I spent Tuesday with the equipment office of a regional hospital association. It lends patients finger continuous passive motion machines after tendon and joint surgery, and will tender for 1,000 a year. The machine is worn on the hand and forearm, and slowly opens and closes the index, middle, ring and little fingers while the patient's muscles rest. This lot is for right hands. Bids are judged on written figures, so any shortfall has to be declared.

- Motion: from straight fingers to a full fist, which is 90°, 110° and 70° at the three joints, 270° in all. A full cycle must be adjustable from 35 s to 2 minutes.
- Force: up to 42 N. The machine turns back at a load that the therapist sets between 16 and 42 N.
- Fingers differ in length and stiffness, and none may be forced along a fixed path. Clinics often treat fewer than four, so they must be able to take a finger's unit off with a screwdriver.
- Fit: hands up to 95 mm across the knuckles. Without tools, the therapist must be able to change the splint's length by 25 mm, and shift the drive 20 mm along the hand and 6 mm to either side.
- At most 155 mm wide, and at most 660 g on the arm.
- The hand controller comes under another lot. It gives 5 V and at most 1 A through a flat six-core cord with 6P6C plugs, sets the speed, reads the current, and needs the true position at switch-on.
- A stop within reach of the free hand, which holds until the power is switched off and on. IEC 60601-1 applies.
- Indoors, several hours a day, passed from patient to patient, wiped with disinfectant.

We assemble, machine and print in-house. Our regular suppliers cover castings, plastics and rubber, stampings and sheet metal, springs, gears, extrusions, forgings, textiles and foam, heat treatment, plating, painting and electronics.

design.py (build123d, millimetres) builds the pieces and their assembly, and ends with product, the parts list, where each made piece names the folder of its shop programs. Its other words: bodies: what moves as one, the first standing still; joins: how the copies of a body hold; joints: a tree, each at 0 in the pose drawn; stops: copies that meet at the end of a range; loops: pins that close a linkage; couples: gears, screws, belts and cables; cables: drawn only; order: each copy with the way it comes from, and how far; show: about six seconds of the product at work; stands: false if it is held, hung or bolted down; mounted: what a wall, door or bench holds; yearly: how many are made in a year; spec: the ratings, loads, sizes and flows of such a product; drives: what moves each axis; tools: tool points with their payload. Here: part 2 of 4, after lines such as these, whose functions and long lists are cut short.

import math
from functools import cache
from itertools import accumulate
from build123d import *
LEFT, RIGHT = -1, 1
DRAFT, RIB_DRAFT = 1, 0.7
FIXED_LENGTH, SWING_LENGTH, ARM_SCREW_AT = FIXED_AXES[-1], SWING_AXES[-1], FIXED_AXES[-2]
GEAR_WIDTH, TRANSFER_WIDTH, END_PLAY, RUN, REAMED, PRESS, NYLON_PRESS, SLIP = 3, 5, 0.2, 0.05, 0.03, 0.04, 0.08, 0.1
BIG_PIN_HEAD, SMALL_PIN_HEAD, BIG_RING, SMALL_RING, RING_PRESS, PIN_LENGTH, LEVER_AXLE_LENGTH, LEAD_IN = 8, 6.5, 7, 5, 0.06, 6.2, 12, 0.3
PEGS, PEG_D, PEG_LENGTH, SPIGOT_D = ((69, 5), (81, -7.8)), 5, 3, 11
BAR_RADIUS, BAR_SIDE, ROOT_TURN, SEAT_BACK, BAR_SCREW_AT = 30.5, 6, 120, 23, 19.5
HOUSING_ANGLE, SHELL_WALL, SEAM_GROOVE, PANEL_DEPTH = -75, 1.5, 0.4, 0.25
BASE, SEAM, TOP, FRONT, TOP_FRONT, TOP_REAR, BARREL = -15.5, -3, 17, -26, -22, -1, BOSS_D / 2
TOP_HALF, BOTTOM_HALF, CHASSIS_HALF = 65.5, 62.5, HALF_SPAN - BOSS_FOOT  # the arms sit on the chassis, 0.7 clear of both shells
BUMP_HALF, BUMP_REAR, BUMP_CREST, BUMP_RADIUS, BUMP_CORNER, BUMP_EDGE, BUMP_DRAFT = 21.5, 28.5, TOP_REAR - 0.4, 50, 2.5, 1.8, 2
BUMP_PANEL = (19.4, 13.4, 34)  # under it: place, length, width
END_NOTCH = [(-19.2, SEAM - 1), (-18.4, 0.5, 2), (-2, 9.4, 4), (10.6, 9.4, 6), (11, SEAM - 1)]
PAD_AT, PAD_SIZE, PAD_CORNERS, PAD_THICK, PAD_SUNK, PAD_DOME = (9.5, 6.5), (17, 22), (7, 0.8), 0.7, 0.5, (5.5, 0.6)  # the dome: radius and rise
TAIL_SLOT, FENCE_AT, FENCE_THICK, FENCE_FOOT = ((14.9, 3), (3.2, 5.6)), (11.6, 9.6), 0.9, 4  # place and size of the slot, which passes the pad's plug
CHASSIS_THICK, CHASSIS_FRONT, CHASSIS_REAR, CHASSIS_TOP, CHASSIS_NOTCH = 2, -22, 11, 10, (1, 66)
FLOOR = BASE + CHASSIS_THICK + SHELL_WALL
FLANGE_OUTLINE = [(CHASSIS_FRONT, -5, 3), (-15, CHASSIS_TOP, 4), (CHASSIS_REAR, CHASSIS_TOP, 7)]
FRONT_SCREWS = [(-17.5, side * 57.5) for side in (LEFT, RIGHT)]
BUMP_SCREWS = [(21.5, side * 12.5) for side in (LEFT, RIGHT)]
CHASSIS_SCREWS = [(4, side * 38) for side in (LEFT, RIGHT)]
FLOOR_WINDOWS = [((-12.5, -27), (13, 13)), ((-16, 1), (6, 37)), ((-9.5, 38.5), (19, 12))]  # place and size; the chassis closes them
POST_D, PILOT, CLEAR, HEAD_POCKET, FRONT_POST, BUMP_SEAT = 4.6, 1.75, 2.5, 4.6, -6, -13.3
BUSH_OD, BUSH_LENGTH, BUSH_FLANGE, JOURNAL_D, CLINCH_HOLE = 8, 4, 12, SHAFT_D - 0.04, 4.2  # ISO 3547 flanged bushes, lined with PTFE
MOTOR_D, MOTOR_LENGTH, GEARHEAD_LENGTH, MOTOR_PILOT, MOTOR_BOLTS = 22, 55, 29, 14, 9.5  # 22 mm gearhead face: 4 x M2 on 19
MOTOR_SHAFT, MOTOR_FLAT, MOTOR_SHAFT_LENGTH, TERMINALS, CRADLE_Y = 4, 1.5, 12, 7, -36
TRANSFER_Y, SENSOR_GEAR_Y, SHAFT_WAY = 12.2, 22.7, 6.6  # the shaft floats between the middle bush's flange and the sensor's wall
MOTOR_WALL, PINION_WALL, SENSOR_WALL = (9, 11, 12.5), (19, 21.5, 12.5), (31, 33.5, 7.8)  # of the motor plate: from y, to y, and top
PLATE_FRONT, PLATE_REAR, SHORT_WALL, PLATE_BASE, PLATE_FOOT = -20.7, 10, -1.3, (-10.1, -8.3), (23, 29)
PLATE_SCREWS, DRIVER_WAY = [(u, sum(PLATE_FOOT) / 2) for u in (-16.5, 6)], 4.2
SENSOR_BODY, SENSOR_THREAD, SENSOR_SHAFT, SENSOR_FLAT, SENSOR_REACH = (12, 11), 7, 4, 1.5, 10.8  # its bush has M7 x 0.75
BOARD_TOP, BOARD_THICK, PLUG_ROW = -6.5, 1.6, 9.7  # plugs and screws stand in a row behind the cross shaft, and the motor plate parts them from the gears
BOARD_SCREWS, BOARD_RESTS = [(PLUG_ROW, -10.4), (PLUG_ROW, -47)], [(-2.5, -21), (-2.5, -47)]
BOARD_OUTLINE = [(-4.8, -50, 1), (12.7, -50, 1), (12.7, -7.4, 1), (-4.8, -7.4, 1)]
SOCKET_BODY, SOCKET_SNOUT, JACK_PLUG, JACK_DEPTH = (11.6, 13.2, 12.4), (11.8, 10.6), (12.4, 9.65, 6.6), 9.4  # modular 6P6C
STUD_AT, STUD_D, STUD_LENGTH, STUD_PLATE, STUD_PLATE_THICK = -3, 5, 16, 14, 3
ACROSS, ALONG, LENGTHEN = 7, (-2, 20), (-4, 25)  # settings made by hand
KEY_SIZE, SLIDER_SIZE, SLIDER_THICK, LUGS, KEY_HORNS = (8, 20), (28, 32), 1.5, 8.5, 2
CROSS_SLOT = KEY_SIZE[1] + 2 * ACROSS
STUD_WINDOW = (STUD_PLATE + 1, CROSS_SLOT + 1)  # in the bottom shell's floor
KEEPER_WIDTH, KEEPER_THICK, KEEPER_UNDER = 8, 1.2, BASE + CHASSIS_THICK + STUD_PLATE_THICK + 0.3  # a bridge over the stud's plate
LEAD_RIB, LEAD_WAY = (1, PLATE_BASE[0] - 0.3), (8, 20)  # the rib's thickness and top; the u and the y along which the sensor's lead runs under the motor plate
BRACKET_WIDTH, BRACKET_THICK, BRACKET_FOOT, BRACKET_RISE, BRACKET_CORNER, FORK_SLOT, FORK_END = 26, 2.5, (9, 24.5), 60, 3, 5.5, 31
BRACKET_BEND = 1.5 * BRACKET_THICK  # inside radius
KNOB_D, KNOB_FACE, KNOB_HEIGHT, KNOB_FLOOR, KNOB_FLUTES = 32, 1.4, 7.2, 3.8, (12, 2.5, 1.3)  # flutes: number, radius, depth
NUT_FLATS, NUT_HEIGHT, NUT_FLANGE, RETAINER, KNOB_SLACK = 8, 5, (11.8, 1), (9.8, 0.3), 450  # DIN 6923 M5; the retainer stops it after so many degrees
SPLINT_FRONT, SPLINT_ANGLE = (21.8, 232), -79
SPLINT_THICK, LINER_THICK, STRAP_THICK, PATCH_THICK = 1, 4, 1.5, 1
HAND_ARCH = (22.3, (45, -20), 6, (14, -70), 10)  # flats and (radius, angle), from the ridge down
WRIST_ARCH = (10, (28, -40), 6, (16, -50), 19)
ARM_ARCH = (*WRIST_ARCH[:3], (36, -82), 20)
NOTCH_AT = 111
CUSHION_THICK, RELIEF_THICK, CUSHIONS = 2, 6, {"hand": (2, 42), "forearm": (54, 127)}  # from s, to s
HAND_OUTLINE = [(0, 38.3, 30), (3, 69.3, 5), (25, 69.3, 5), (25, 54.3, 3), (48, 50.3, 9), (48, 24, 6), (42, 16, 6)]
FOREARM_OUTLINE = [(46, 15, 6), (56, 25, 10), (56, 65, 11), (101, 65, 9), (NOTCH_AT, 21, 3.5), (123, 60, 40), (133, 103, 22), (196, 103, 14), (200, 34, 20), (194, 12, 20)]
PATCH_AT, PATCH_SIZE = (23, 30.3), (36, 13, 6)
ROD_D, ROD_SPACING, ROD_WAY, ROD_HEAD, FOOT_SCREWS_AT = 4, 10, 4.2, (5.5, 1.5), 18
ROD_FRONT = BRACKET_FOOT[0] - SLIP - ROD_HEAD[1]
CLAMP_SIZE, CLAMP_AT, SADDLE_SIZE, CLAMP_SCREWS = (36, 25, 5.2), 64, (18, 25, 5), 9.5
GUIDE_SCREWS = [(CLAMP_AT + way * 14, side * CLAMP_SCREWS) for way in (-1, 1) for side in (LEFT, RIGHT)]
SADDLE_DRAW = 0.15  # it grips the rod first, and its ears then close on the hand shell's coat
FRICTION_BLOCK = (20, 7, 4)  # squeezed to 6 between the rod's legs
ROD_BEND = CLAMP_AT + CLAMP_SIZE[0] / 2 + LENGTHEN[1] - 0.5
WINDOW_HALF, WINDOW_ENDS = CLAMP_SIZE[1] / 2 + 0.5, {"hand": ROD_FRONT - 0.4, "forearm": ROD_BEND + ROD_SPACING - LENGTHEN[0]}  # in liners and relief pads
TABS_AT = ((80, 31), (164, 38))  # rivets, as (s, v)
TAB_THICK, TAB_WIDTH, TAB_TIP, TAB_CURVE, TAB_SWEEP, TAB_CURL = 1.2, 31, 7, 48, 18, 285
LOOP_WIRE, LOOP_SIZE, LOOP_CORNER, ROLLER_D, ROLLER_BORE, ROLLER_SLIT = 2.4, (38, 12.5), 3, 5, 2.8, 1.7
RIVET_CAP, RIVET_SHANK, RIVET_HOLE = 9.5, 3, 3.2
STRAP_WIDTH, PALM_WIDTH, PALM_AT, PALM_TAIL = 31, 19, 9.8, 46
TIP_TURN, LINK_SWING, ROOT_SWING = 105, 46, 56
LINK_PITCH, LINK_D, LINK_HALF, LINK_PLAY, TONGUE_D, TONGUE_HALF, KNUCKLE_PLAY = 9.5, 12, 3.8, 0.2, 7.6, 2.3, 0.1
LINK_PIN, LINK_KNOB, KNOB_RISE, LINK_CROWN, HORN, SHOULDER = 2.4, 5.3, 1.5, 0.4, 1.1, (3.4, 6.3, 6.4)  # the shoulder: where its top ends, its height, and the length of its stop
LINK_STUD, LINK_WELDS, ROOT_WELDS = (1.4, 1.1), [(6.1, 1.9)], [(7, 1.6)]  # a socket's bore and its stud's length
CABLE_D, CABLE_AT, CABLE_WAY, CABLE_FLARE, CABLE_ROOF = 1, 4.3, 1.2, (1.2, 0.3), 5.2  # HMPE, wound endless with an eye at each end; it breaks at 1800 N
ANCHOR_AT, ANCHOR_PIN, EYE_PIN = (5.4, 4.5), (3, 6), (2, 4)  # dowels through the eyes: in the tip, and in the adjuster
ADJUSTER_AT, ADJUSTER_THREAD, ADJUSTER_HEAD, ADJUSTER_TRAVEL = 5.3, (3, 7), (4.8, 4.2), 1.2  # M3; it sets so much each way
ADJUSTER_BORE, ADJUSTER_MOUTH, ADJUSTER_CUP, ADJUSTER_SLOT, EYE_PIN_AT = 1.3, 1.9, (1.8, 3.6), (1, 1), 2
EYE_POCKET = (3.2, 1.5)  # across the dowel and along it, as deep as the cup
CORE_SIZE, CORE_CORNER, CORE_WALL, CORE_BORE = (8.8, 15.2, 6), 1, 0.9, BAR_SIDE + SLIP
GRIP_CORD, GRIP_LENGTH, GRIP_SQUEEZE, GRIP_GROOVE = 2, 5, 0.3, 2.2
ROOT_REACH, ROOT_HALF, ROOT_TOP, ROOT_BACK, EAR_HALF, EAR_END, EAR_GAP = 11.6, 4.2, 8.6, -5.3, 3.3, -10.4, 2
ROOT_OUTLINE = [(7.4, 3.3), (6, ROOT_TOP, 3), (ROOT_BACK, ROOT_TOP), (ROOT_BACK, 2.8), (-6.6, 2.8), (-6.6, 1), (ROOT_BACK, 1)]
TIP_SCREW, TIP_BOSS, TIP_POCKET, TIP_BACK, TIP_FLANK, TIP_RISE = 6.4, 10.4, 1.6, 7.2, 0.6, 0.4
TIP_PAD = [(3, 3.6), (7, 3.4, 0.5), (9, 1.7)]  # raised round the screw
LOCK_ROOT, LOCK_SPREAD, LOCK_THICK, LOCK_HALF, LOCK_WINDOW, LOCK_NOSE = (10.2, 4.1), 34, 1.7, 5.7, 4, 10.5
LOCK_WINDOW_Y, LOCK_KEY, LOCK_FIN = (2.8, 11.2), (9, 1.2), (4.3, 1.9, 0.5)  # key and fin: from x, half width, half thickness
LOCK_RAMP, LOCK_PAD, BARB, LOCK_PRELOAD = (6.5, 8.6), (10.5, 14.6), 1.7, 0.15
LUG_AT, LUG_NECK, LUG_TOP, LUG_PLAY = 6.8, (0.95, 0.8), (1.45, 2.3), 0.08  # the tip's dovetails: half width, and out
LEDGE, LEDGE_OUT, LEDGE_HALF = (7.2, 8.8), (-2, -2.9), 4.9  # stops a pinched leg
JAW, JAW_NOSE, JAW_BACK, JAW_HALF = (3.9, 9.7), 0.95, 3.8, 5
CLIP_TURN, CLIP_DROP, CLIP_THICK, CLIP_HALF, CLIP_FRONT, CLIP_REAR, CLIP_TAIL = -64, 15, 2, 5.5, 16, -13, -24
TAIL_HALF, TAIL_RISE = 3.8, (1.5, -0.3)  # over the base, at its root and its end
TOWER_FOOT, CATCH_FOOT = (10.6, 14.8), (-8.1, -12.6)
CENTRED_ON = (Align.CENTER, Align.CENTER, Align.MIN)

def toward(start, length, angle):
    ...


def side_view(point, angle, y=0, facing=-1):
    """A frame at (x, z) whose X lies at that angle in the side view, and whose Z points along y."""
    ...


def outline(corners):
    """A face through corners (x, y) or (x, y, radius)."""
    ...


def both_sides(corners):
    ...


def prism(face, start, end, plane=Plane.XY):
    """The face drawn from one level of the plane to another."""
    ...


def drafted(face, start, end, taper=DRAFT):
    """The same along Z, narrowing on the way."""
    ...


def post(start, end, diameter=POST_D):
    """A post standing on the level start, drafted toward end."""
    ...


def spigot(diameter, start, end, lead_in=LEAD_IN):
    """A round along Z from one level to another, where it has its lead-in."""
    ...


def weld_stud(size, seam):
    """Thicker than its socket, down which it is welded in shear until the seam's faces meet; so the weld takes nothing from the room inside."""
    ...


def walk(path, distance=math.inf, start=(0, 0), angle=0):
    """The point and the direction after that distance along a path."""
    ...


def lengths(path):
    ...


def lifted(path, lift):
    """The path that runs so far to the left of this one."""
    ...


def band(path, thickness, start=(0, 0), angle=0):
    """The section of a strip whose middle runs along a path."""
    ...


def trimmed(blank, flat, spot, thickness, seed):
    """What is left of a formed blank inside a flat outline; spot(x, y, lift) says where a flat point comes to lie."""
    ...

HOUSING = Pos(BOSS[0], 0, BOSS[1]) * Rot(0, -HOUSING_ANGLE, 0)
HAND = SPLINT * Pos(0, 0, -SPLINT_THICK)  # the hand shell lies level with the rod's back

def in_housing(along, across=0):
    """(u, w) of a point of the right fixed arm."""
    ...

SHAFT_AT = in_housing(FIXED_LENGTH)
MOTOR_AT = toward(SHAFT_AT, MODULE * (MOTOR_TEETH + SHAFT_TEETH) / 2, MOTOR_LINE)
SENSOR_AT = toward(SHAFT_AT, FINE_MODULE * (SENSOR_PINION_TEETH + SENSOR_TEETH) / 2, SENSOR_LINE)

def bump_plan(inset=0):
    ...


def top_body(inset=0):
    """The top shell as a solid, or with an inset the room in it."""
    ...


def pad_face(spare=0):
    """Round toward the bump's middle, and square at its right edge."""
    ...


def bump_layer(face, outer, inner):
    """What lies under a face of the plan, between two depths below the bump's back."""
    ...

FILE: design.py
def on_bump(u, y, lift=0):
    """A frame on the bump's back, whose Z points outward."""
    return Pos(BUMP_CREST, y, TOP - BUMP_RADIUS) * Rot(0, math.degrees(math.asin((u - BUMP_CREST) / BUMP_RADIUS)), 0) * Pos(0, 0, BUMP_RADIUS + lift)


def lead_fence():
    """Two ribs that keep the stop pad's spare lead over the socket, and off the cross shaft and its gear."""
    (u, y), half = FENCE_AT, FENCE_THICK / 2
    corners = [(u - half, -5), (u + half, -5), (u + half, y - half), (BUMP_REAR, y - half), (BUMP_REAR, y + half), (u - half, y + half)]
    return drafted(outline(corners), FENCE_FOOT, TOP, -0.5)


def top_openings():
    """What is cut through the top shell: both ends for the arms, and the socket's window."""
    ends = [Pos(0, side * TOP_HALF) * prism(outline(END_NOTCH), -2.6, 2.6, Plane.XZ) for side in (LEFT, RIGHT)]
    window = Pos(BUMP_REAR, 0) * drafted(Face.make_rect(6, SOCKET_SNOUT[0] + 0.3), SEAM, SEAM + SOCKET_SNOUT[1] / 2 + 0.05)
    return [*ends, window]


def make_housing_top():
    with BuildPart() as inside:
        for posts, foot in ((FRONT_SCREWS, FRONT_POST), (BUMP_SCREWS, SEAM)):
            with Locations(*posts):
                add(post(TOP, foot))
        add(lead_fence())
    with BuildPart() as room:
        add(top_body(SHELL_WALL))
        add(inside.part, mode=Mode.SUBTRACT)
    with BuildPart() as shell:
        add(top_body())
        add(room.part, mode=Mode.SUBTRACT)
        with Locations(*FRONT_SCREWS):
            add(post(SEAM + 0.5, FRONT_POST))
        add(top_openings(), mode=Mode.SUBTRACT)
        add(bump_layer(pad_face(0.15), -1, PAD_SUNK), mode=Mode.SUBTRACT)
        add(prism(Pos(*TAIL_SLOT[0]) * Face.make_rect(*TAIL_SLOT[1]), FENCE_FOOT, TOP), mode=Mode.SUBTRACT)
        with Locations((-9.8, 0, TOP)):
            Box(14, 2 * TOP_HALF - 8, 2 * PANEL_DEPTH, mode=Mode.SUBTRACT)  # sunk panel for the name
        for posts, foot in ((FRONT_SCREWS, FRONT_POST), (BUMP_SCREWS, SEAM)):
            with Locations(*[(u, y, foot) for u, y in posts]):
                Cone(PILOT / 2, PILOT / 2 - 0.1, 11 if foot == SEAM else 19, align=CENTRED_ON, mode=Mode.SUBTRACT)
    return shell.part


def bottom_body(inset=0):
    """The bottom shell as a solid, or with an inset the room in it."""
    floor = FLOOR if inset else BASE
    profile = outline([(FRONT + inset + 0.15, SEAM), (FRONT + inset + 0.6, floor, 2 - inset / 2), (BARREL - inset - 0.3, floor, 5.8 - inset), (BARREL - inset - 0.05, SEAM)])
    with BuildPart() as bump:
        add(drafted(bump_plan(inset + 0.15), SEAM, BASE + inset, BUMP_DRAFT))
        with Locations((CHASSIS_REAR + 0.2 + inset - 20, 0)):
            add(drafted(Face.make_rect(40, 60), BASE, SEAM + 1), mode=Mode.SUBTRACT)
        if not inset:
            fillet([edge for edge in bump.faces().sort_by(Axis.Z)[0].edges() if edge.center().X > CHASSIS_REAR + 1], 1.5)
    with BuildPart() as body:
        extrude(Plane.XZ * profile, BOTTOM_HALF, both=True)
        add(drafted(Face.make_rect(100, 2 * (BOTTOM_HALF - inset)), SEAM, BASE - 1), mode=Mode.INTERSECT)
        add(bump.part)
    return body.part


SOCKET_BACK = BUMP_REAR - SHELL_WALL - 0.4 - SOCKET_BODY[0]


def bottom_openings():
    """What is cut through the bottom shell: both ends for the chassis, and windows in the floor and for the socket."""
    middle, length = (CHASSIS_FRONT + CHASSIS_REAR) / 2, CHASSIS_REAR - CHASSIS_FRONT + 0.8
    ends = [Pos(middle, side * (CHASSIS_HALF + 1)) * drafted(Face.make_rect(length, 10.2), SEAM, BASE) for side in (LEFT, RIGHT)]
    stud = Pos(STUD_AT, 0, BASE) * prism(Face.make_rect(*STUD_WINDOW), 0, FLOOR - BASE)
    window = Pos(BUMP_REAR, 0) * drafted(Face.make_rect(6, SOCKET_SNOUT[0] + 0.3), SEAM, SEAM - SOCKET_SNOUT[1] / 2 - 0.05)
    foot = Pos((PLATE_FRONT + PLATE_REAR) / 2, sum(PLATE_FOOT) / 2) * prism(Face.make_rect(PLATE_REAR - PLATE_FRONT + 0.6, PLATE_FOOT[1] - PLATE_FOOT[0] + 0.6), BASE, FLOOR + 1)
    windows = [prism(Pos(*at) * Face.make_rect(*size), BASE, FLOOR + 1) for at, size in FLOOR_WINDOWS]
    return [*ends, stud, foot, window, *windows]


def seam_groove(reach=0):
    """The rebate round the bottom shell's rim, which makes the seam a line of shadow."""
    with BuildPart() as groove:
        add(prism(Face.make_rect(100, 2 * TOP_HALF), SEAM - SEAM_GROOVE, SEAM))
        rim = bottom_body().faces().sort_by(Axis.Z)[-1].outer_wire().offset_2d(reach - SEAM_GROOVE, Kind.INTERSECTION)
        extrude(Face(rim), 1, both=True, mode=Mode.SUBTRACT)
    return groove.part


def stud_keeper():
    """A bridge over the stud's window. While the drive is off the fork, it holds the stud's plate down between the slider's horns"""
    with BuildPart() as keeper:
        add(drafted(Face.make_rect(STUD_WINDOW[0] + 2 * KEEPER_THICK, KEEPER_WIDTH), FLOOR, KEEPER_UNDER + KEEPER_THICK, RIB_DRAFT))
        add(drafted(Face.make_rect(*STUD_WINDOW), FLOOR, KEEPER_UNDER, RIB_DRAFT), mode=Mode.SUBTRACT)
    return keeper.part


def make_housing_bottom():
    floor, under_socket = FLOOR - 0.5, SEAM - SOCKET_BODY[2] / 2
    with BuildPart() as shell:
        add(bottom_body())
        add(bottom_body(SHELL_WALL), mode=Mode.SUBTRACT)
        with Locations(((CHASSIS_FRONT + CHASSIS_REAR) / 2, 0, BASE)):
            Box(CHASSIS_REAR - CHASSIS_FRONT + 0.3, 2 * TOP_HALF, CHASSIS_THICK, align=CENTRED_ON, mode=Mode.SUBTRACT)  # the chassis lies flush
        add([*bottom_openings(), seam_groove()], mode=Mode.SUBTRACT)
        with BuildSketch(Plane.XY.offset(BASE)), Locations((BUMP_PANEL[0], 0)):
            RectangleRounded(*BUMP_PANEL[1:], 1)
        extrude(amount=PANEL_DEPTH, mode=Mode.SUBTRACT)
        for posts, top in ((FRONT_SCREWS, FRONT_POST), (BOARD_SCREWS, BOARD_TOP - BOARD_THICK), (CHASSIS_SCREWS, BOARD_TOP - BOARD_THICK)):
            with Locations(*posts):
                add(post(floor, top))
        with Locations(*BOARD_RESTS):
            add(post(floor, BOARD_TOP - BOARD_THICK, 2))
        with Locations(*BUMP_SCREWS):
            add(post(BASE + 1, SEAM))
            add(post(BASE + 1, BUMP_SEAT + SHELL_WALL, 7.6))
        with Locations((MOTOR_AT[0], CRADLE_Y)):  # a rest under the motor's far end
            add(drafted(Face.make_rect(8, 1.4), floor, MOTOR_AT[1] - MOTOR_D / 2 - SLIP, RIB_DRAFT))
        for u, top, thick in ((SOCKET_BACK - 0.6, under_socket + 3, 1.2), (SOCKET_BACK + 6, under_socket, 1.3)):  # the socket's stop and rest
            with Locations((u, 0)):
                add(drafted(Face.make_rect(thick, 10), BASE + 1, top, RIB_DRAFT))
        with Locations((STUD_AT, 0)):
            add(stud_keeper())
            with Locations((0, (STUD_WINDOW[1] + LEAD_RIB[0]) / 2)):  # a rib that keeps the sensor's lead out of the stud's window
                add(drafted(Face.make_rect(STUD_WINDOW[0] + 2 * KEEPER_THICK, LEAD_RIB[0]), FLOOR, LEAD_RIB[1], RIB_DRAFT))
        for y in (-30, 29):  # lugs that locate the top shell; the second holds the sensor's lead against the motor plate
            with Locations((FRONT + SHELL_WALL + 1.05, y)):
                add(drafted(Face.make_rect(1.7, 6), floor, SEAM + 1, RIB_DRAFT))
        with Locations((0, 0, BASE)):
            with Locations(*FRONT_SCREWS, *BUMP_SCREWS):
                Cone(CLEAR / 2 - 0.05, CLEAR / 2 + 0.12, SEAM - BASE, align=CENTRED_ON, mode=Mode.SUBTRACT)
            with Locations(*BUMP_SCREWS):
                Cylinder(HEAD_POCKET / 2, BUMP_SEAT - BASE, align=CENTRED_ON, mode=Mode.SUBTRACT)
            with Locations(*BOARD_SCREWS, *CHASSIS_SCREWS):
                Hole(PILOT / 2)
    return shell.part


CHASSIS_HOLES = [(*SHAFT_AT, BUSH_OD), (*in_housing(ARM_SCREW_AT), CLINCH_HOLE), *[(*in_housing(*peg), PEG_D) for peg in PEGS]]


def chassis_openings():
    """The cross slot, and a notch in each long edge."""
    with BuildSketch() as openings:
        with Locations((STUD_AT, 0)):
            SlotOverall(CROSS_SLOT, KEY_SIZE[0], 90)
        with Locations((CHASSIS_FRONT, 0), (CHASSIS_REAR, 0)):
            RectangleRounded(2 * CHASSIS_NOTCH[0], CHASSIS_NOTCH[1], 0.5)
    return openings.faces()


def make_chassis():
    """Base plate with the cross slot, and two flanges that carry the cross shaft and the arms."""
    half = CHASSIS_HALF - 2 * CHASSIS_THICK
    section = band((30, (1.5 * CHASSIS_THICK, 90), 2 * half, (1.5 * CHASSIS_THICK, 90), 30), CHASSIS_THICK,
                   (CHASSIS_THICK / 2 - CHASSIS_HALF, BASE + 2 * CHASSIS_THICK + 30), -90)
    with BuildPart() as chassis:
        extrude(Plane.YZ * section, 30, both=True)
        with BuildSketch(Plane.XZ):
            add(outline([(CHASSIS_FRONT, BASE - 1), *FLANGE_OUTLINE, (CHASSIS_REAR, BASE - 1)]))
            for u, w, diameter in CHASSIS_HOLES:
                with Locations((u, w)):
                    Circle(diameter / 2, mode=Mode.SUBTRACT)
        extrude(amount=TOP_HALF, both=True, mode=Mode.INTERSECT)
        with BuildSketch(Plane.XY.offset(BASE)):
            add(chassis_openings())
            with Locations(*FRONT_SCREWS, *CHASSIS_SCREWS):
                Circle(CLEAR / 2)
        extrude(amount=CHASSIS_THICK, mode=Mode.SUBTRACT)
        with Locations(*[Pos(u, y, BASE) * Rot(180, 0, 0) for u, y in PLATE_SCREWS]):
            CounterSinkHole(1.35, 2.55, CHASSIS_THICK, 90)
    return chassis.part


MOTOR_SCREWS = [toward(MOTOR_AT, MOTOR_BOLTS, 45 + 90 * k) for k in range(4)]


def plate_section():
    """An E on its back, as (y, w), with a foot that stands on the chassis."""
    under, over = PLATE_BASE
    corners = [(MOTOR_WALL[0], under), (PLATE_FOOT[0], under), *((y, BASE + CHASSIS_THICK) for y in PLATE_FOOT), (PLATE_FOOT[1], under), (SENSOR_WALL[1], under)]
    for start, end, top in (SENSOR_WALL, PINION_WALL, MOTOR_WALL):
        corners += [(end, over, 0.5), (end, top, 0.5), (start, top, 0.5), (start, over, 0.5)]
    return outline([corner for corner in corners if corner not in ((SENSOR_WALL[1], over, 0.5), (MOTOR_WALL[0], over, 0.5))])


def make_motor_plate():
    """Screwed to the chassis. Its walls hold the motor and the shaft's middle bush, the motor pinion's bush, and the sensor, each at its gears' centre distance"""
    with BuildPart() as plate:
        add(prism(plate_section(), PLATE_FRONT, PLATE_REAR, Plane.YZ))
        with Locations((SHORT_WALL, sum(PINION_WALL[:2]) / 2, PLATE_BASE[1] + 0.5)):
            Box(20, 5, 30, align=(Align.MIN, Align.CENTER, Align.MIN), mode=Mode.SUBTRACT)  # room for the shaft and its hubs
        for (start, end, top), holes in ((MOTOR_WALL, [(SHAFT_AT, BUSH_OD), (MOTOR_AT, MOTOR_PILOT)]), (PINION_WALL, [(MOTOR_AT, BUSH_OD)]),
                                         (SENSOR_WALL, [(SENSOR_AT, SENSOR_THREAD), (SHAFT_AT, SHAFT_WAY)])):
            ways = [(at, DRIVER_WAY) for at in MOTOR_SCREWS if start > MOTOR_WALL[0] and at[1] < top]
            for at, diameter in (*holes, *ways):
                with Locations(side_view(at, 0, end, 1)):
                    Hole(diameter / 2, end - start)
        with Locations(*[side_view(at, 0, MOTOR_WALL[1], 1) for at in MOTOR_SCREWS]):
            CounterSinkHole(1.1, 1.9, MOTOR_WALL[1] - MOTOR_WALL[0], 90)
        with Locations(*[(u, y, PLATE_BASE[1]) for u, y in PLATE_SCREWS]):
            Hole(1.25, PLATE_BASE[1] - BASE)  # M2.5
    return plate.part


def make_drive_board():
    """Fuse, stop latch, supply switch and motor bridge. With the top shell off and two screws out, it tilts out behind the shaft"""
    with BuildPart() as board:
        extrude(outline(BOARD_OUTLINE), BOARD_THICK)
        with Locations(*BOARD_SCREWS):
            Hole(CLEAR / 2)
    return board.part


# ---------------------------------------------------------------- clamp and bracket

def make_stud_plate():
    """It bridges the chassis's slot, and bears the 2000 N of a knob that is turned hard"""
    with BuildPart() as plate:
        with BuildSketch():
            RectangleRounded(STUD_PLATE, STUD_PLATE, 1.5)
        extrude(amount=STUD_PLATE_THICK)
        Hole(STUD_D / 2)
    return plate.part


def make_slider():
    """Its key runs across in the chassis, and its four lugs run along the fork."""
    with BuildPart() as slider:
        with BuildSketch():
            RectangleRounded(*SLIDER_SIZE, 1.5)
        extrude(amount=-SLIDER_THICK)
        with BuildSketch():
            SlotOverall(KEY_SIZE[1], KEY_SIZE[0] - 0.3, 90)
        extrude(amount=CHASSIS_THICK - 0.3)
        with BuildSketch(Plane.XY.offset(CHASSIS_THICK - 0.3)):
            SlotOverall(KEY_SIZE[1], KEY_SIZE[0] - 0.3, 90)
            Rectangle(STUD_PLATE, STUD_PLATE + 0.4, mode=Mode.SUBTRACT)
        extrude(amount=KEY_HORNS)  # they keep the stud's plate from turning with the knob
        with BuildSketch(Plane.XY.offset(-SLIDER_THICK)):
            with GridLocations(2 * LUGS, BRACKET_WIDTH + 0.4 + 2.2, 2, 2):
                RectangleRounded(3, 2.2, 0.5)
        extrude(amount=-BRACKET_THICK + 0.2)
        Hole(STUD_D / 2 + 0.1)
    return slider.part


def make_lock_knob():
    """Wider than the fork, and fluted. Its nut's flange bears on the fork, so the knob itself carries none of the clamp's pull."""
    rim, hub, (count, radius, depth) = KNOB_D / 2, NUT_FLATS / 2 + 2.6, KNOB_FLUTES
    with BuildPart() as knob:
        with BuildSketch(Plane.XZ):
            add(outline([(0, NUT_FLANGE[1]), (hub, NUT_FLANGE[1]), (hub + 0.4, KNOB_FACE), (rim, KNOB_FACE, 1), (rim - 0.1, KNOB_HEIGHT, 1), (rim - 3.4, KNOB_HEIGHT, 0.6),
                         (rim - 3.6, KNOB_FLOOR, 0.6), (hub, KNOB_FLOOR, 0.6), (hub - 0.1, NUT_HEIGHT), (0, NUT_HEIGHT)]))
        revolve(axis=Axis.Z)
        with PolarLocations(rim + radius - depth, count, 180 / count):
            Cone(radius, radius + 0.12, KNOB_HEIGHT, align=CENTRED_ON, mode=Mode.SUBTRACT)
        with BuildSketch():
            RegularPolygon(NUT_FLATS / 2 - PRESS, 6, major_radius=False)
        extrude(amount=KNOB_HEIGHT, mode=Mode.SUBTRACT)
    return knob.part


FORK_UNDER = BASE - SLIDER_THICK - BRACKET_THICK


def bracket_path():
    """Foot, riser and fork; the riser is as long as it takes to reach the housing's base."""
    radius, tilt = BRACKET_BEND + BRACKET_THICK / 2, HOUSING_ANGLE - SPLINT_ANGLE
    path = [BRACKET_FOOT[1] - BRACKET_FOOT[0], (radius, BRACKET_RISE), 0, (radius, tilt - BRACKET_RISE)]

    def reached():
        s, h = walk(path, start=(BRACKET_FOOT[0], BRACKET_THICK / 2))[0]
        return (HOUSING.inverse() * HAND * Pos(s, 0, h)).position

    path[2] = (FORK_UNDER + BRACKET_THICK / 2 - reached().Z) / math.sin(math.radians(BRACKET_RISE - tilt))
    return (*path, FORK_END - reached().X)


BRACKET = HAND * Pos(BRACKET_FOOT[0], 0, BRACKET_THICK / 2) * Rot(0, 0, -90)
FORK_LENGTH = FORK_END - (STUD_AT + ALONG[0] - STUD_D / 2)
BRACKET_SCREWS = [(side * CLAMP_SCREWS, FOOT_SCREWS_AT - BRACKET_FOOT[0]) for side in (LEFT, RIGHT)]


def fork_end():
    """What is cut from the strip to leave two round-ended tines; the tips lie on y = 0."""
    tine = (BRACKET_WIDTH - FORK_SLOT) / 2
    with BuildSketch() as scrap:
        Rectangle(BRACKET_WIDTH + 2, tine)
        with Locations((0, 0)):
            SlotOverall(2 * FORK_LENGTH, FORK_SLOT, 90)
        with GridLocations(BRACKET_WIDTH - tine, 0, 2, 1), Locations((0, -tine / 2)):
            Circle(tine / 2, mode=Mode.SUBTRACT)
    return scrap.face()


def make_bracket():
    (y, z), slope = walk(bracket_path())
    with BuildPart() as bracket:
        extrude(Plane.YZ * band(bracket_path(), BRACKET_THICK), BRACKET_WIDTH / 2, both=True)
        fillet(bracket.edges().filter_by(Axis.Z).group_by(Axis.Y)[0], BRACKET_CORNER)
        extrude(Pos(0, y, z) * Rot(slope, 0, 0) * fork_end(), BRACKET_THICK, both=True, mode=Mode.SUBTRACT)
        with Locations(*[(x, y, BRACKET_THICK / 2) for x, y in BRACKET_SCREWS]):
            CounterSinkHole(1.6, 2.8, BRACKET_THICK, 90)
    return bracket.part


# ---------------------------------------------------------------- splint

SHELL_MIDDLE, LINER_MIDDLE = -SPLINT_THICK / 2, -SPLINT_THICK - LINER_THICK / 2
SPLINT_PARTS = {"hand": ((-10, HAND_ARCH), (60, None)), "forearm": ((40, WRIST_ARCH), (NOTCH_AT, ARM_ARCH), (210, None))}  # each arch holds from that s on


def on_arch(arch, s, v, lift):
    """A frame on the shell's outer face, or so far above it; its Y runs round toward +y."""
    (y, h), slope = walk(arch, abs(v))
    side = math.copysign(1, v)
    return Pos(s, side * y, h) * Rot(side * slope, 0, 0) * Pos(0, 0, lift)


def arch_at(part, s):
    return [arch for start, arch in SPLINT_PARTS[part] if start <= s][-1]


def developed(part, corners, level):
    """Corners on the shell's outer face, as they lie in the flat of a layer whose middle is at that level."""
    return [(s, v - level * math.radians(walk(arch_at(part, s), v)[1]), *radius) for s, v, *radius in corners]


def splint_flat(part, level):
    """The corners of the flat of a shell, or of its liner, which has a window for the rod and its clamp."""
    corners = developed(part, HAND_OUTLINE if part == "hand" else FOREARM_OUTLINE, level)
    if level == LINER_MIDDLE:
        if part == "hand":
            corners = [*corners[:-2], (42, 24, 6), (42, WINDOW_HALF, 1), (WINDOW_ENDS[part], WINDOW_HALF, 1)]
        else:
            corners = [(WINDOW_ENDS[part], WINDOW_HALF, 4), (48, WINDOW_HALF, 1), *corners[1:]]
    return both_sides(corners)


def layer_spot(part, level):
    """Where a point of a layer's flat comes to lie."""
    return lambda s, v, lift: (Pos(0, 0, level) * on_arch(lifted(arch_at(part, s), level), s, v, lift)).position


def splint_layer(part, level, thickness):
    with BuildPart() as blank:
        for (start, arch), (end, _) in zip(SPLINT_PARTS[part], SPLINT_PARTS[part][1:]):
            half = lifted(arch, level)
            (y, h), slope = walk(half, start=(0, level))
            whole = (*half[:0:-1], 2 * half[0], *half[1:])
            extrude(Plane.YZ.offset(start) * band(whole, thickness, (-y, h), -slope), end - start, dir=(1, 0, 0))
    return trimmed(blank.part.solid(), outline(splint_flat(part, level)), layer_spot(part, level), thickness, (4 if part == "hand" else 150, 0))


def rod_slots():
    """In the hand shell, so that the rod's legs lie against the bracket's steel foot; each has a notch for a screw"""
    start, neck, end = ROD_FRONT - 0.3, BRACKET_FOOT[0], HAND_OUTLINE[-1][0] + 1
    with BuildSketch() as slots:
        with GridLocations(0, ROD_SPACING, 1, 2):
            add(outline(both_sides([(start, ROD_HEAD[0] / 2), (neck, ROD_HEAD[0] / 2), (neck, ROD_WAY / 2), (end, ROD_WAY / 2)])))
        with Locations((FOOT_SCREWS_AT, 0)), GridLocations(0, CLAMP_SCREWS + ROD_SPACING / 2, 1, 2):
            SlotCenterToCenter(CLAMP_SCREWS - ROD_SPACING / 2, 3.4, 90)
    return slots.faces()


def make_hand_shell():
    with BuildPart() as shell:
        add(splint_layer("hand", SHELL_MIDDLE, SPLINT_THICK))
        extrude(rod_slots(), 3, both=True, mode=Mode.SUBTRACT)
    return shell.part


def make_forearm_shell():
    with BuildPart() as shell:
        add(splint_layer("forearm", SHELL_MIDDLE, SPLINT_THICK))
        with Locations(*GUIDE_SCREWS):
            Hole(1.7, 3)
        with Locations(*[on_arch(arch_at("forearm", s), s, -v, 0) for s, v in TABS_AT]):
            Hole(RIVET_HOLE / 2, 3)
    return shell.part


def make_hand_liner():
    return splint_layer("hand", LINER_MIDDLE, LINER_THICK)


def make_forearm_liner():
    return splint_layer("forearm", LINER_MIDDLE, LINER_THICK)


RELIEF_MIDDLE = -SPLINT_THICK - LINER_THICK - RELIEF_THICK / 2

CUSHION_MIDDLE = RELIEF_MIDDLE - (RELIEF_THICK + CUSHION_THICK) / 2


def crown_path(part, level):
    """Over the ridge and both shoulders of a shell, at that level."""
    half = (*lifted(SPLINT_PARTS[part][0][1][:2], level), 0.5)
    (y, h), slope = walk(half, start=(0, level))
    return (*half[:0:-1], 2 * half[0], *half[1:]), (-y, h), -slope


def relief_flat(part):
    """A horseshoe round the liner's window, as (s, v)."""
    half, (shut, opened) = sum(lengths(crown_path(part, RELIEF_MIDDLE)[0])) / 2, CUSHIONS[part][::1 if part == "hand" else -1]
    return both_sides([(shut, half), (opened, half), (opened, WINDOW_HALF), (WINDOW_ENDS[part], WINDOW_HALF, 2)])


def relief_pad(part):
    """With it the foam beside rod and clamps is 12 deep; strapped down to half, it still keeps them off the bones"""
    (path, *place), corners = crown_path(part, RELIEF_MIDDLE), relief_flat(part)
    shut, opened = corners[0][0], corners[1][0]
    with BuildPart() as blank:
        add(prism(band(path, RELIEF_THICK, *place), shut, opened, Plane.YZ))
    window = outline(both_sides([(opened + math.copysign(1, opened - shut), WINDOW_HALF), corners[3]]))
    return trimmed(blank.part.solid(), window, layer_spot(part, RELIEF_MIDDLE), RELIEF_THICK, ((shut + WINDOW_ENDS[part]) / 2, 0))


def make_hand_relief_pad():
    return relief_pad("hand")


def make_forearm_relief_pad():
    return relief_pad("forearm")


def make_hand_cushion():
    return strap(*crown_path("hand", CUSHION_MIDDLE), CUSHIONS["hand"][1] - CUSHIONS["hand"][0], CUSHION_THICK)


def make_forearm_cushion():
    return strap(*crown_path("forearm", CUSHION_MIDDLE), CUSHIONS["forearm"][1] - CUSHIONS["forearm"][0], CUSHION_THICK)


PATCH_RADIUS = HAND_ARCH[1][0] + PATCH_THICK / 2


def make_hook_patch():
    """Hook tape on the hand shell, which the palm strap clings to."""
    with BuildPart() as patch:
        with BuildSketch(Plane.YZ), Locations((0, -HAND_ARCH[1][0])):
            Circle(HAND_ARCH[1][0] + PATCH_THICK)
            Circle(HAND_ARCH[1][0], mode=Mode.SUBTRACT)
        extrude(amount=PATCH_SIZE[0], both=True)
        with BuildSketch():
            RectangleRounded(*PATCH_SIZE)
        extrude(amount=3, both=True, mode=Mode.INTERSECT)
    return patch.part


def clamp_section(size, depth):
    """With two grooves of that depth for the rod."""
    with BuildSketch() as section:
        with Locations((0, -size[2] / 2)):
            RectangleRounded(*size[1:], 1)
        with Locations(*[(side * ROD_SPACING / 2, 0) for side in (LEFT, RIGHT)]):
            SlotOverall(2 * depth, ROD_WAY, 90, mode=Mode.SUBTRACT)
    return section.face()


def make_rod_clamp():
    """The rod slides in it. A rubber block between the legs holds the length with about 70 N, and gives to two hands"""
    with BuildPart() as clamp:
        extrude(Plane.YZ * clamp_section(CLAMP_SIZE, ROD_WAY), CLAMP_SIZE[0] / 2, both=True)
        Box(FRICTION_BLOCK[0], ROD_SPACING, 2 * FRICTION_BLOCK[2], mode=Mode.SUBTRACT)
        with Locations(*[(s - CLAMP_AT, y) for s, y in GUIDE_SCREWS]):
            Hole(1.5)  # M3
    return clamp.part


def make_rod_saddle():
    """The bracket's screws draw it up, and it squeezes the rod's ends and the hand shell against the bracket's foot"""
    with BuildPart() as saddle:
        extrude(Plane.YZ * clamp_section(SADDLE_SIZE, ROD_D - SPLINT_THICK - SADDLE_DRAW), SADDLE_SIZE[0] / 2, both=True)
        with Locations(*[(0, side * CLAMP_SCREWS) for side in (LEFT, RIGHT)]):
            Hole(1.5)  # M3
    return saddle.part


def make_splint_rod():
    """A hairpin, round from end to end: its headed ends are clamped under the bracket, and it slides under the forearm shell."""
    with BuildPart() as rod:
        with BuildLine():
            leg = Line((ROD_FRONT, -ROD_SPACING / 2), (ROD_BEND, -ROD_SPACING / 2))
            bow = JernArc(leg @ 1, leg % 1, ROD_SPACING / 2, 180)
            Line(bow @ 1, (ROD_FRONT, ROD_SPACING / 2))
        with BuildSketch(Plane(leg @ 0, z_dir=leg % 0)):
            Circle(ROD_D / 2)
        sweep()
        with BuildSketch(Plane.YZ.offset(ROD_FRONT)), GridLocations(ROD_SPACING, 0, 2, 1):
            Circle(ROD_HEAD[0] / 2)
        extrude(amount=ROD_HEAD[1])
    return rod.part


EYE_RADIUS = LOOP_WIRE / 2 + 0.1 + TAB_THICK / 2
TAB_PATH = (TAB_TIP + 3, (TAB_CURVE, -TAB_SWEEP + 2), TAB_THICK + 0.1, (EYE_RADIUS, TAB_CURL))
TAB_START = (-TAB_TIP, TAB_THICK / 2)  # the rivet stands at the origin
EYE_AT = toward(walk(TAB_PATH[:3], start=TAB_START)[0], EYE_RADIUS, walk(TAB_PATH[:3])[1] + 90)


def make_loop_tab():
    with BuildPart() as tab:
        extrude(Plane.YZ * band(TAB_PATH, TAB_THICK, TAB_START), TAB_WIDTH, both=True)
        extrude(outline(TAB_OUTLINE), 10, both=True, mode=Mode.INTERSECT)
        Hole(RIVET_HOLE / 2)
    return tab.part


TAB_OUTLINE = [(-4.6, -TAB_TIP + 0.2, 6), (4.6, -TAB_TIP + 0.2, 6), (TAB_WIDTH / 2, 14), (TAB_WIDTH / 2, 40), (-TAB_WIDTH / 2, 40), (-TAB_WIDTH / 2, 14)]
LOOP_GAP = 0.8


def make_strap_loop():
    """Its butted ends lie in the tab's eye."""
    half, wide = LOOP_SIZE[0] / 2, LOOP_SIZE[1]
    with BuildPart() as loop:
        with BuildLine():
            wire = FilletPolyline((LOOP_GAP / 2, 0), (half, 0), (half, wide), (-half, wide), (-half, 0), (-LOOP_GAP / 2, 0), radius=LOOP_CORNER)
        with BuildSketch(Plane(wire @ 0, z_dir=wire % 0)):
            Circle(LOOP_WIRE / 2)
        sweep()
    return loop.part


def roller_section():
    """Slit, with a lead-in, so that it snaps over the finished loop's wire"""
    with BuildSketch() as section:
        Circle(ROLLER_D / 2)
        Circle(ROLLER_BORE / 2, mode=Mode.SUBTRACT)
        add(Rot(0, 0, -90) * outline(both_sides([(0, ROLLER_SLIT / 2), (ROLLER_BORE / 2, ROLLER_SLIT / 2), (ROLLER_D / 2, LOOP_WIRE / 2 + 0.1)])), mode=Mode.SUBTRACT)
    return section.face()


def make_loop_roller():
    with BuildPart() as roller:
        extrude(roller_section(), TAB_WIDTH / 2, both=True)
    return roller.part


TAB_FRAMES = [on_arch(arch_at("forearm", s), s, -v, 0) * Rot(0, 0, 180) for s, v in TABS_AT]
LOOP_DROOP = (-54, -37)  # each loop's angle to its tab
LOOP_FRAMES = [tab * Pos(0, *EYE_AT) * Rot(droop, 0, 0) for tab, droop in zip(TAB_FRAMES, LOOP_DROOP)]


def arm_strap_path():
    """From its tail on the far wing, under the arm, up through the loop and back on itself."""
    radius = ARM_ARCH[3][0] + STRAP_THICK / 2
    (y, h), slope = walk(ARM_ARCH[:3])
    centre = toward((y, h), ARM_ARCH[3][0], slope - 90)
    roller = (LOOP_FRAMES[1] * Pos(0, LOOP_SIZE[1])).position
    start, wing = (centre[0] + radius, -5), (radius, ARM_ARCH[1][1] + ARM_ARCH[3][1] + 90)
    path = [start[1] - centre[1], wing, 8, (26, -90 - wing[1])]
    path += [2 * walk(path, start=start, angle=-90)[0][0], *path[:0:-1]]
    path[-1] = (radius, wing[1] + 1)
    fold = ROLLER_D / 2 + STRAP_THICK / 2
    rise = roller.Z - walk(path, start=start, angle=-90)[0][1]
    return (*path, rise, (fold, 192), 9, (38, 24), 4), start, -90


def wrist_strap_path():
    (y, h), _ = walk(WRIST_ARCH[:4])
    return (24, (20, -50), 14, (2.3, 180), 14, (24.6, 50), 30, (2.3, -180), 30, (29.2, -50), 6), (y + STRAP_THICK / 2, h + 10), -90


def palm_strap_path():
    """From the bracket's foot over the far hook patch, round the palm, and back over its own start."""
    start = (-BRACKET_WIDTH / 2, BRACKET_THICK + STRAP_THICK / 2)
    far = [BRACKET_WIDTH, (4, -7.2), 14.8, (46.7, -6.8), 8, (16, -76), 10, (16, -90)]
    near = [(16, -90), 10.8, (16, -78), 26.1, (6, -12)]
    return (*far, 2 * walk(far, start=start)[0][0], *near, PALM_TAIL), start, 0


def strap(path, start, angle, width, thickness=STRAP_THICK):
    with BuildPart() as tape:
        extrude(Plane.YZ * band(path, thickness, start, angle), width / 2, both=True)
    return tape.part


def make_arm_strap():
    return strap(*arm_strap_path(), STRAP_WIDTH)


def make_wrist_strap():
    return strap(*wrist_strap_path(), STRAP_WIDTH)


def make_palm_strap():
    return strap(*palm_strap_path(), PALM_WIDTH)


# ---------------------------------------------------------------- finger chains
# Each link is two like halves: one is turned over about x, and the stud of each is welded by ultrasound into the other's socket, away from pin and cables.
# The cables draw each tongue's round nose into the next link's knuckle, and that carries their pull; the pins only keep a slack chain together.
# Each cable runs from a dowel in the tip to an adjuster in the root, which is backed out to 20 N on the closed-up chain. With the tip opened, a cable draws out through the root.

def fork_pin_and_knob(face):
    with BuildPart() as pin:
        with Locations((0, 0, 0.1)):
            Cylinder(LINK_PIN / 2, LINK_HALF - 1, align=CENTRED_ON)
        chamfer(pin.edges().sort_by(Axis.Z)[0], 0.3)
        with Locations((0, 0, face - 1)):
            Cone(LINK_KNOB / 2 + 0.15, LINK_KNOB / 2, KNOB_RISE + 1, align=CENTRED_ON)
        fillet(pin.edges().sort_by(Axis.Z)[-1], 0.6)
    return pin.part


def link_welds(places):
    """Studs on one side of the middle, and sockets on the other."""
    return ([Pos(x, y) * weld_stud(LINK_STUD, 0) for x, y in places],
            [prism(Pos(x, -y) * Face(Wire.make_circle(LINK_STUD[0] / 2)), 0, LINK_STUD[1] + 0.3) for x, y in places])


def knuckle():
    """A little wider than the tongue, whose nose the cables draw onto its floor."""
    return Pos(-KNUCKLE_PLAY, 0) * Face(Wire.make_circle(TONGUE_D / 2 + KNUCKLE_PLAY))


def tongue_face(pitch, swing, reach, *back):
    """The next link's horns meet its flanks at that angle, out to that reach; back: the corners behind them."""
    stop = [toward(toward((pitch, 0), HORN, swing), out, swing + 90) for out in (TONGUE_D / 2 - 0.5, reach)]
    with BuildSketch() as tongue:
        add(outline(both_sides([*stop, *back])))
        with Locations((pitch, 0)):
            Circle(TONGUE_D / 2)
            Circle(LINK_PIN / 2 + LINK_PLAY, mode=Mode.SUBTRACT)
    return tongue.face()


def cable_ways(corners):
    """Half of each cable's channel, from the outline of the upper one."""
    return [prism(outline([(x, way * y) for x, y in corners]), 0, CABLE_WAY / 2) for way in (-1, 1)]


WAY_FLOOR, WAY_ROOF = CABLE_AT - CABLE_WAY / 2, CABLE_AT + CABLE_WAY / 2
WAY_MOUTH = [(HORN + CABLE_FLARE[0], WAY_ROOF), (HORN, WAY_ROOF + CABLE_FLARE[1]), (0, WAY_ROOF + CABLE_FLARE[1]), (0, WAY_FLOOR)]


def link_cheek():
    with BuildSketch() as cheek:
        Circle(LINK_D / 2)
        with Locations((LINK_PITCH, 0)):
            Circle(LINK_D / 2 + LINK_PLAY, mode=Mode.SUBTRACT)
    return cheek.face()


def make_link_half():
    (crest, height, stop), cheek, rim = SHOULDER, TONGUE_HALF + LINK_PLAY, LINK_D / 2
    with BuildSketch() as tongue:
        add(tongue_face(LINK_PITCH, LINK_SWING, stop, (crest, height, 2), (HORN, height, 0.6)))
        add(knuckle(), mode=Mode.SUBTRACT)
    with BuildPart() as disc:
        with BuildSketch(Plane.XZ):
            add(outline([(0, cheek), (rim, cheek), (rim, LINK_HALF - LINK_CROWN / 2, 0.4), (LINK_KNOB / 2, LINK_HALF + LINK_CROWN / 2), (0, LINK_HALF + LINK_CROWN / 2)]))
        revolve(axis=Axis.Z)
        add(prism(tongue.face() & Face(Wire.make_circle(rim)), TONGUE_HALF, cheek))
        with Locations((LINK_PITCH, 0)):
            Cylinder(rim + LINK_PLAY, 4 * LINK_HALF, mode=Mode.SUBTRACT)
    studs, sockets = link_welds(LINK_WELDS)
    ways = cable_ways([(LINK_PITCH - 2, WAY_FLOOR), (LINK_PITCH - 2, height), (CABLE_ROOF, height), (CABLE_ROOF, WAY_ROOF), *WAY_MOUTH])
    with BuildPart() as link:
        extrude(tongue.sketch, TONGUE_HALF)
        add([disc.part, fork_pin_and_knob(LINK_HALF), *studs])
        add([*ways, *sockets], mode=Mode.SUBTRACT)
    return link.part


GRIP_AT = GRIP_SQUEEZE - (BAR_SIDE + GRIP_CORD) / 2
GROOVE_AT = GRIP_AT + (GRIP_GROOVE - GRIP_CORD) / 2


def core_face(spare=0):
    with BuildSketch() as face:
        RectangleRounded(CORE_SIZE[0] + 2 * spare, CORE_SIZE[1] + 2 * spare, CORE_CORNER + spare)
        with Locations((GROOVE_AT, 0)):
            Circle(GRIP_GROOVE / 2 + CORE_WALL + spare)
    return face.face()


def core_bore():
    with BuildSketch() as bore:
        RectangleRounded(CORE_BORE, CORE_BORE, 0.4)
    return bore.face()


def make_root_core():
    """A closed ring on the square bar, which hands the whole torque to the cables' adjusters; a rubber cord in its groove holds it where it is slid to"""
    with BuildPart() as core:
        extrude(core_face(), CORE_SIZE[2] / 2, both=True)
        extrude(core_bore(), CORE_SIZE[2], both=True, mode=Mode.SUBTRACT)
        with Locations((GROOVE_AT, 0)):
            Hole(GRIP_GROOVE / 2)
        with Locations(*[Pos(0, way * ADJUSTER_AT) * Rot(0, 90, 0) for way in (-1, 1)]):
            Hole(ADJUSTER_THREAD[0] / 2)  # M3
    return core.part


def make_cable_adjuster():
    """A hollow screw. The cable's eye comes up its bore and lies round a dowel in a narrow pocket of the head, whose cheeks seat the dowel's ends"""
    (head, height), (cup, depth) = ADJUSTER_HEAD, ADJUSTER_CUP
    with BuildPart() as adjuster:
        add([spigot(head, 0, height, 0.2), spigot(ADJUSTER_THREAD[0], 0, -ADJUSTER_THREAD[1])])
        with Locations((0, 0, height)):
            CounterBoreHole(ADJUSTER_BORE / 2, cup / 2, depth)
            Box(ADJUSTER_SLOT[0], head, 2 * ADJUSTER_SLOT[1], mode=Mode.SUBTRACT)
        with BuildSketch(Plane.XY.offset(height)):
            SlotOverall(*EYE_POCKET, 90)
        extrude(amount=-depth, mode=Mode.SUBTRACT)
        with Locations((0, 0, height - depth)):
            CounterSinkHole(ADJUSTER_BORE / 2, cup / 2, 1, 118)
        with Locations(Pos(0, 0, -ADJUSTER_THREAD[1]) * Rot(180, 0, 0)):
            CounterSinkHole(ADJUSTER_BORE / 2, ADJUSTER_MOUTH / 2, 1, 90)  # no edge for the cable to chafe on
        with Locations(Pos(0, 0, EYE_PIN_AT) * Rot(0, 90, 0)):
            Hole(EYE_PIN[0] / 2)
    return adjuster.part


ADJUSTERS = [Pos(-CORE_SIZE[0] / 2 - ADJUSTER_TRAVEL, way * ADJUSTER_AT) * Rot(0, -90, 0) for way in (-1, 1)]


def adjuster_rooms():
    """In the ears, where a screwdriver reaches the adjusters from behind"""
    return [prism(Pos(way * ADJUSTER_AT, 0) * Face(Wire.make_circle(ADJUSTER_HEAD[0] / 2 + SLIP)), EAR_END - 1, -CORE_SIZE[0] / 2 + CORE_CORNER, Plane.YZ) for way in (-1, 1)]


def make_root_half():
    """It encloses the core, whose front its tongue bears on; between its ears it is closed round the bar"""
    with BuildSketch() as body:
        add(outline(both_sides(ROOT_OUTLINE)))
        with Locations((ROOT_REACH, 0)):
            Circle(LINK_D / 2 + LINK_PLAY, mode=Mode.SUBTRACT)
    with BuildPart() as ears:
        for way in (-1, 1):
            add(drafted(outline([(0, way * ROOT_TOP), (EAR_END, way * ROOT_TOP), (EAR_END, way * EAR_GAP), (0, way * EAR_GAP)]), 0, EAR_HALF))
        fillet([edge for edge in ears.edges().group_by(Axis.Z)[-1] if edge.center().X < EAR_END + 1], EAR_HALF - 1)
    studs, sockets = link_welds(ROOT_WELDS)
    front, half = CORE_SIZE[0] / 2, CABLE_WAY / 2
    ways = cable_ways([(front - 1, ADJUSTER_AT + half), (front + 1, ADJUSTER_AT + half), (ROOT_REACH, WAY_ROOF), (ROOT_REACH, TONGUE_D / 2), (front + 3, TONGUE_D / 2), (front - 1, ADJUSTER_AT - half)])
    with BuildPart() as root:
        add([drafted(body.face(), 0, ROOT_HALF), ears.part])
        extrude(tongue_face(ROOT_REACH, ROOT_SWING, LINK_D / 2 + 1, (front, CABLE_AT)), TONGUE_HALF)
        add(drafted(core_face(RUN + 0.03), 0, CORE_SIZE[2] / 2 + RUN, 0.5), mode=Mode.SUBTRACT)
        Box(BAR_SIDE + 3 * SLIP, BAR_SIDE + 3 * SLIP, 4 * ROOT_HALF, mode=Mode.SUBTRACT)
        add(studs)
        add([*ways, *sockets, *adjuster_rooms()], mode=Mode.SUBTRACT)
    return root.part


def on_leg(along, out, way=1):
    """A point of the lock's rear (1) or front (-1) leg, from the middle of its root."""
    x, y = toward(toward(LOCK_ROOT, along, 180 - LOCK_SPREAD), out, 90 - LOCK_SPREAD)
    return x, way * y


def lock_tab(size, spare=0):
    """The key by which the lock sits in the tip's nose, or the fin through which the tip's screw holds it."""
    return outline(both_sides([(size[0] - spare, size[1] + spare), (LOCK_NOSE + 0.3, size[1] + spare)]))


def dovetail(foot, spare=0):
    """(along, out) round a lug of the tip, or round its groove in a jaw of the clip, from that level."""
    half = [(LUG_NECK[0] + spare, foot), (LUG_NECK[0] + spare, max(foot + 0.05, LUG_NECK[1])), (LUG_TOP[0] + spare, LUG_TOP[1] + spare)]
    return [*((LUG_AT - wide, out) for wide, out in half), *((LUG_AT + wide, out) for wide, out in reversed(half))]


def make_tip_half():
    """The clip slides sideways onto a dovetail on each flank, and these carry the finger's whole load."""
    flank = [(HORN, TIP_BACK, 0.5), (*on_leg(LEDGE[1] + 0.4, TIP_FLANK), 0.5), (*on_leg(1.2, TIP_FLANK), 1.5), (LOCK_NOSE - 0.9, 3), (LOCK_NOSE - 0.1, 1.6)]
    with BuildPart() as lugs:
        for way in (-1, 1):
            add(drafted(outline([on_leg(*at, way) for at in dovetail(0)]), 0, LINK_HALF, 0.5))
        chamfer(lugs.edges().group_by(Axis.Z)[-1], LEAD_IN)
    with BuildPart() as tip:
        with Locations((0, 0, TONGUE_HALF + LINK_PLAY)):
            Cylinder(LINK_D / 2, LINK_HALF - TONGUE_HALF - LINK_PLAY, align=CENTRED_ON)
        add([drafted(outline(both_sides(flank)), 0, LINK_HALF), lugs.part])
        for way in (-1, 1):
            add(drafted(outline([on_leg(LEDGE[a], LEDGE_OUT[b], way) for a, b in ((0, 0), (1, 0), (1, 1), (0, 1))]), LINK_HALF, LEDGE_HALF))
        extrude(knuckle(), TONGUE_HALF + LINK_PLAY, mode=Mode.SUBTRACT)
        add(prism(outline(both_sides(TIP_PAD)), LINK_HALF, LINK_HALF + TIP_RISE / 2))
        with Locations((0, 0, LINK_HALF)):
            Cone(TIP_BOSS / 2, TIP_BOSS / 2 - TIP_RISE, TIP_RISE, align=CENTRED_ON)
            with Locations((0, -4, 0.2), (0, 4, 0.2)):
                Sphere(0.6)
        add(fork_pin_and_knob(LINK_HALF + 0.2))
        with BuildSketch(Plane.XY.offset(LINK_HALF - TIP_POCKET)), Locations((TIP_SCREW, 0)):
            RegularPolygon(2.05, 6, major_radius=False, rotation=30)  # takes the screw's head on one side and its nut on the other
        extrude(amount=3, mode=Mode.SUBTRACT)
        with Locations((TIP_SCREW, 0)):
            Hole(1.1)
        extrude(lock_tab(LOCK_KEY, RUN), LINK_HALF, mode=Mode.SUBTRACT)
        extrude(lock_tab((TONGUE_D / 2 - 1, LOCK_FIN[1] + RUN)), LOCK_FIN[2] + RUN, mode=Mode.SUBTRACT)
        (x, y), eye = ANCHOR_AT, ANCHOR_PIN[0] / 2 + CABLE_WAY / 2
        add(cable_ways([(HORN + CABLE_FLARE[0], WAY_FLOOR), (x - 0.8, y - eye + 0.2), (x - 1.3, y + eye - 0.5), *WAY_MOUTH]), mode=Mode.SUBTRACT)
        with Locations((x, y), (x, -y)):  # the dowel's seat, and room for the eye round it
            Cylinder(ANCHOR_PIN[0] / 2, ANCHOR_PIN[1] + 2 * RUN, mode=Mode.SUBTRACT)
            Cylinder(eye, CABLE_WAY, mode=Mode.SUBTRACT)
    return tip.part


def lock_windows():
    """One in each leg, drawn by a slide along -x. The tip's flank stands through it, and its two rails are the spring."""
    low, high = LOCK_WINDOW_Y
    return [prism(outline([(x, way * y) for x, y in ((-10, low), (14, low), (14, high), (-10, high))]), -LOCK_WINDOW, LOCK_WINDOW) for way in (-1, 1)]


def make_chain_lock():
    """A V spring that carries no load of the finger: its barbs stand on both sides of the clip's jaws, and press on their shoulders.
    Both pads must be pinched, with about 4 N, before the clip slides off."""
    half = LOCK_THICK / 2
    leg = [(LOCK_NOSE + LOCK_THICK, 2.4, 3), (*on_leg(-0.3, half), 3), on_leg(LOCK_RAMP[0], half), on_leg(LOCK_RAMP[1], BARB), on_leg(LOCK_PAD[0] - 0.3, BARB),
           on_leg(LOCK_PAD[0], 2), (*on_leg(LOCK_PAD[1], 2), 0.5), (*on_leg(LOCK_PAD[1], -1.5), 0.5), on_leg(LOCK_PAD[0] + 1.8, -1.5), on_leg(LOCK_PAD[0], -half),
           (*on_leg(0.3, -half), 1.5), (LOCK_NOSE, 1.8, 1)]
    lead_in = outline([(half - 0.1, LOCK_HALF + 0.1), (BARB + 0.1, LOCK_HALF - 1.1), (BARB + 0.1, LOCK_HALF + 0.1)])
    with BuildPart() as lock:
        for way in (-1, 1):
            add(drafted(outline(both_sides(leg)), 0, way * LOCK_HALF, 0.6))
        extrude(lock_tab(LOCK_KEY), LOCK_HALF - 1, both=True)
        extrude(lock_tab(LOCK_FIN), LOCK_FIN[2], both=True)
        with Locations((TIP_SCREW, 0)):
            Hole(1.1)
        add(lock_windows(), mode=Mode.SUBTRACT)
        ramp = Pos(*LOCK_ROOT) * Rot(0, 0, -LOCK_SPREAD) * prism(lead_in, -LOCK_RAMP[0], 0.4 - LOCK_PAD[0], Plane.YZ)
        ramps = [ramp, ramp.mirror(Plane.XY)]
        add([*ramps, *(ramp.mirror(Plane.XZ) for ramp in ramps)], mode=Mode.SUBTRACT)
    return lock.part


CLIP_IN_TIP = Rot(0, 0, CLIP_TURN) * Pos(0, CLIP_DROP) * Rot(180, 0, 0)  # X to the fingertip, Y up from the base


def in_clip(along, out, way):
    return tuple((CLIP_IN_TIP.inverse() * Pos(*on_leg(along, out, way))).position)[:2]


def clip_post(foot, way, face):
    """The tower (-1) or the rear catch (1), whose jaw has its face at that level, still without the groove for the tip's dovetail."""
    jaw = [(JAW[0], face), (JAW[1], face), (JAW[1], JAW_BACK - 1), (JAW[1] - 0.8, JAW_BACK)]
    throat = (JAW[0] - 0.4, JAW_BACK - 1) if way > 0 else (JAW[0] - 2, BARB + 0.3)
    return outline([(foot[0], -0.5), *(in_clip(*at, way) for at in (throat, *jaw)), (foot[1], -0.5)])


def tower_window():
    return prism(outline([(TOWER_FOOT[0] - 3, 1), (CLIP_FRONT + 20, 1), (CLIP_FRONT + 20, 9.4), (TOWER_FOOT[0] - 3, 9.4)]), -2.7, 2.7)


def tail_top(x):
    return TAIL_RISE[0] + (TAIL_RISE[1] - TAIL_RISE[0]) * (x - CLIP_REAR) / (CLIP_TAIL - CLIP_REAR)


def catch_pocket():
    """Leaves the rear catch a wall and two gussets."""
    far = CLIP_TAIL - 20
    corners = [(far, tail_top(far)), (CLIP_REAR, TAIL_RISE[0]), (CATCH_FOOT[0] - 0.8, TAIL_RISE[0]), (CATCH_FOOT[0] + 0.2, 2.5), (CATCH_FOOT[0] - 1.2, 3.4), (far, 3.4)]
    return prism(outline(corners), -TAIL_HALF, TAIL_HALF)
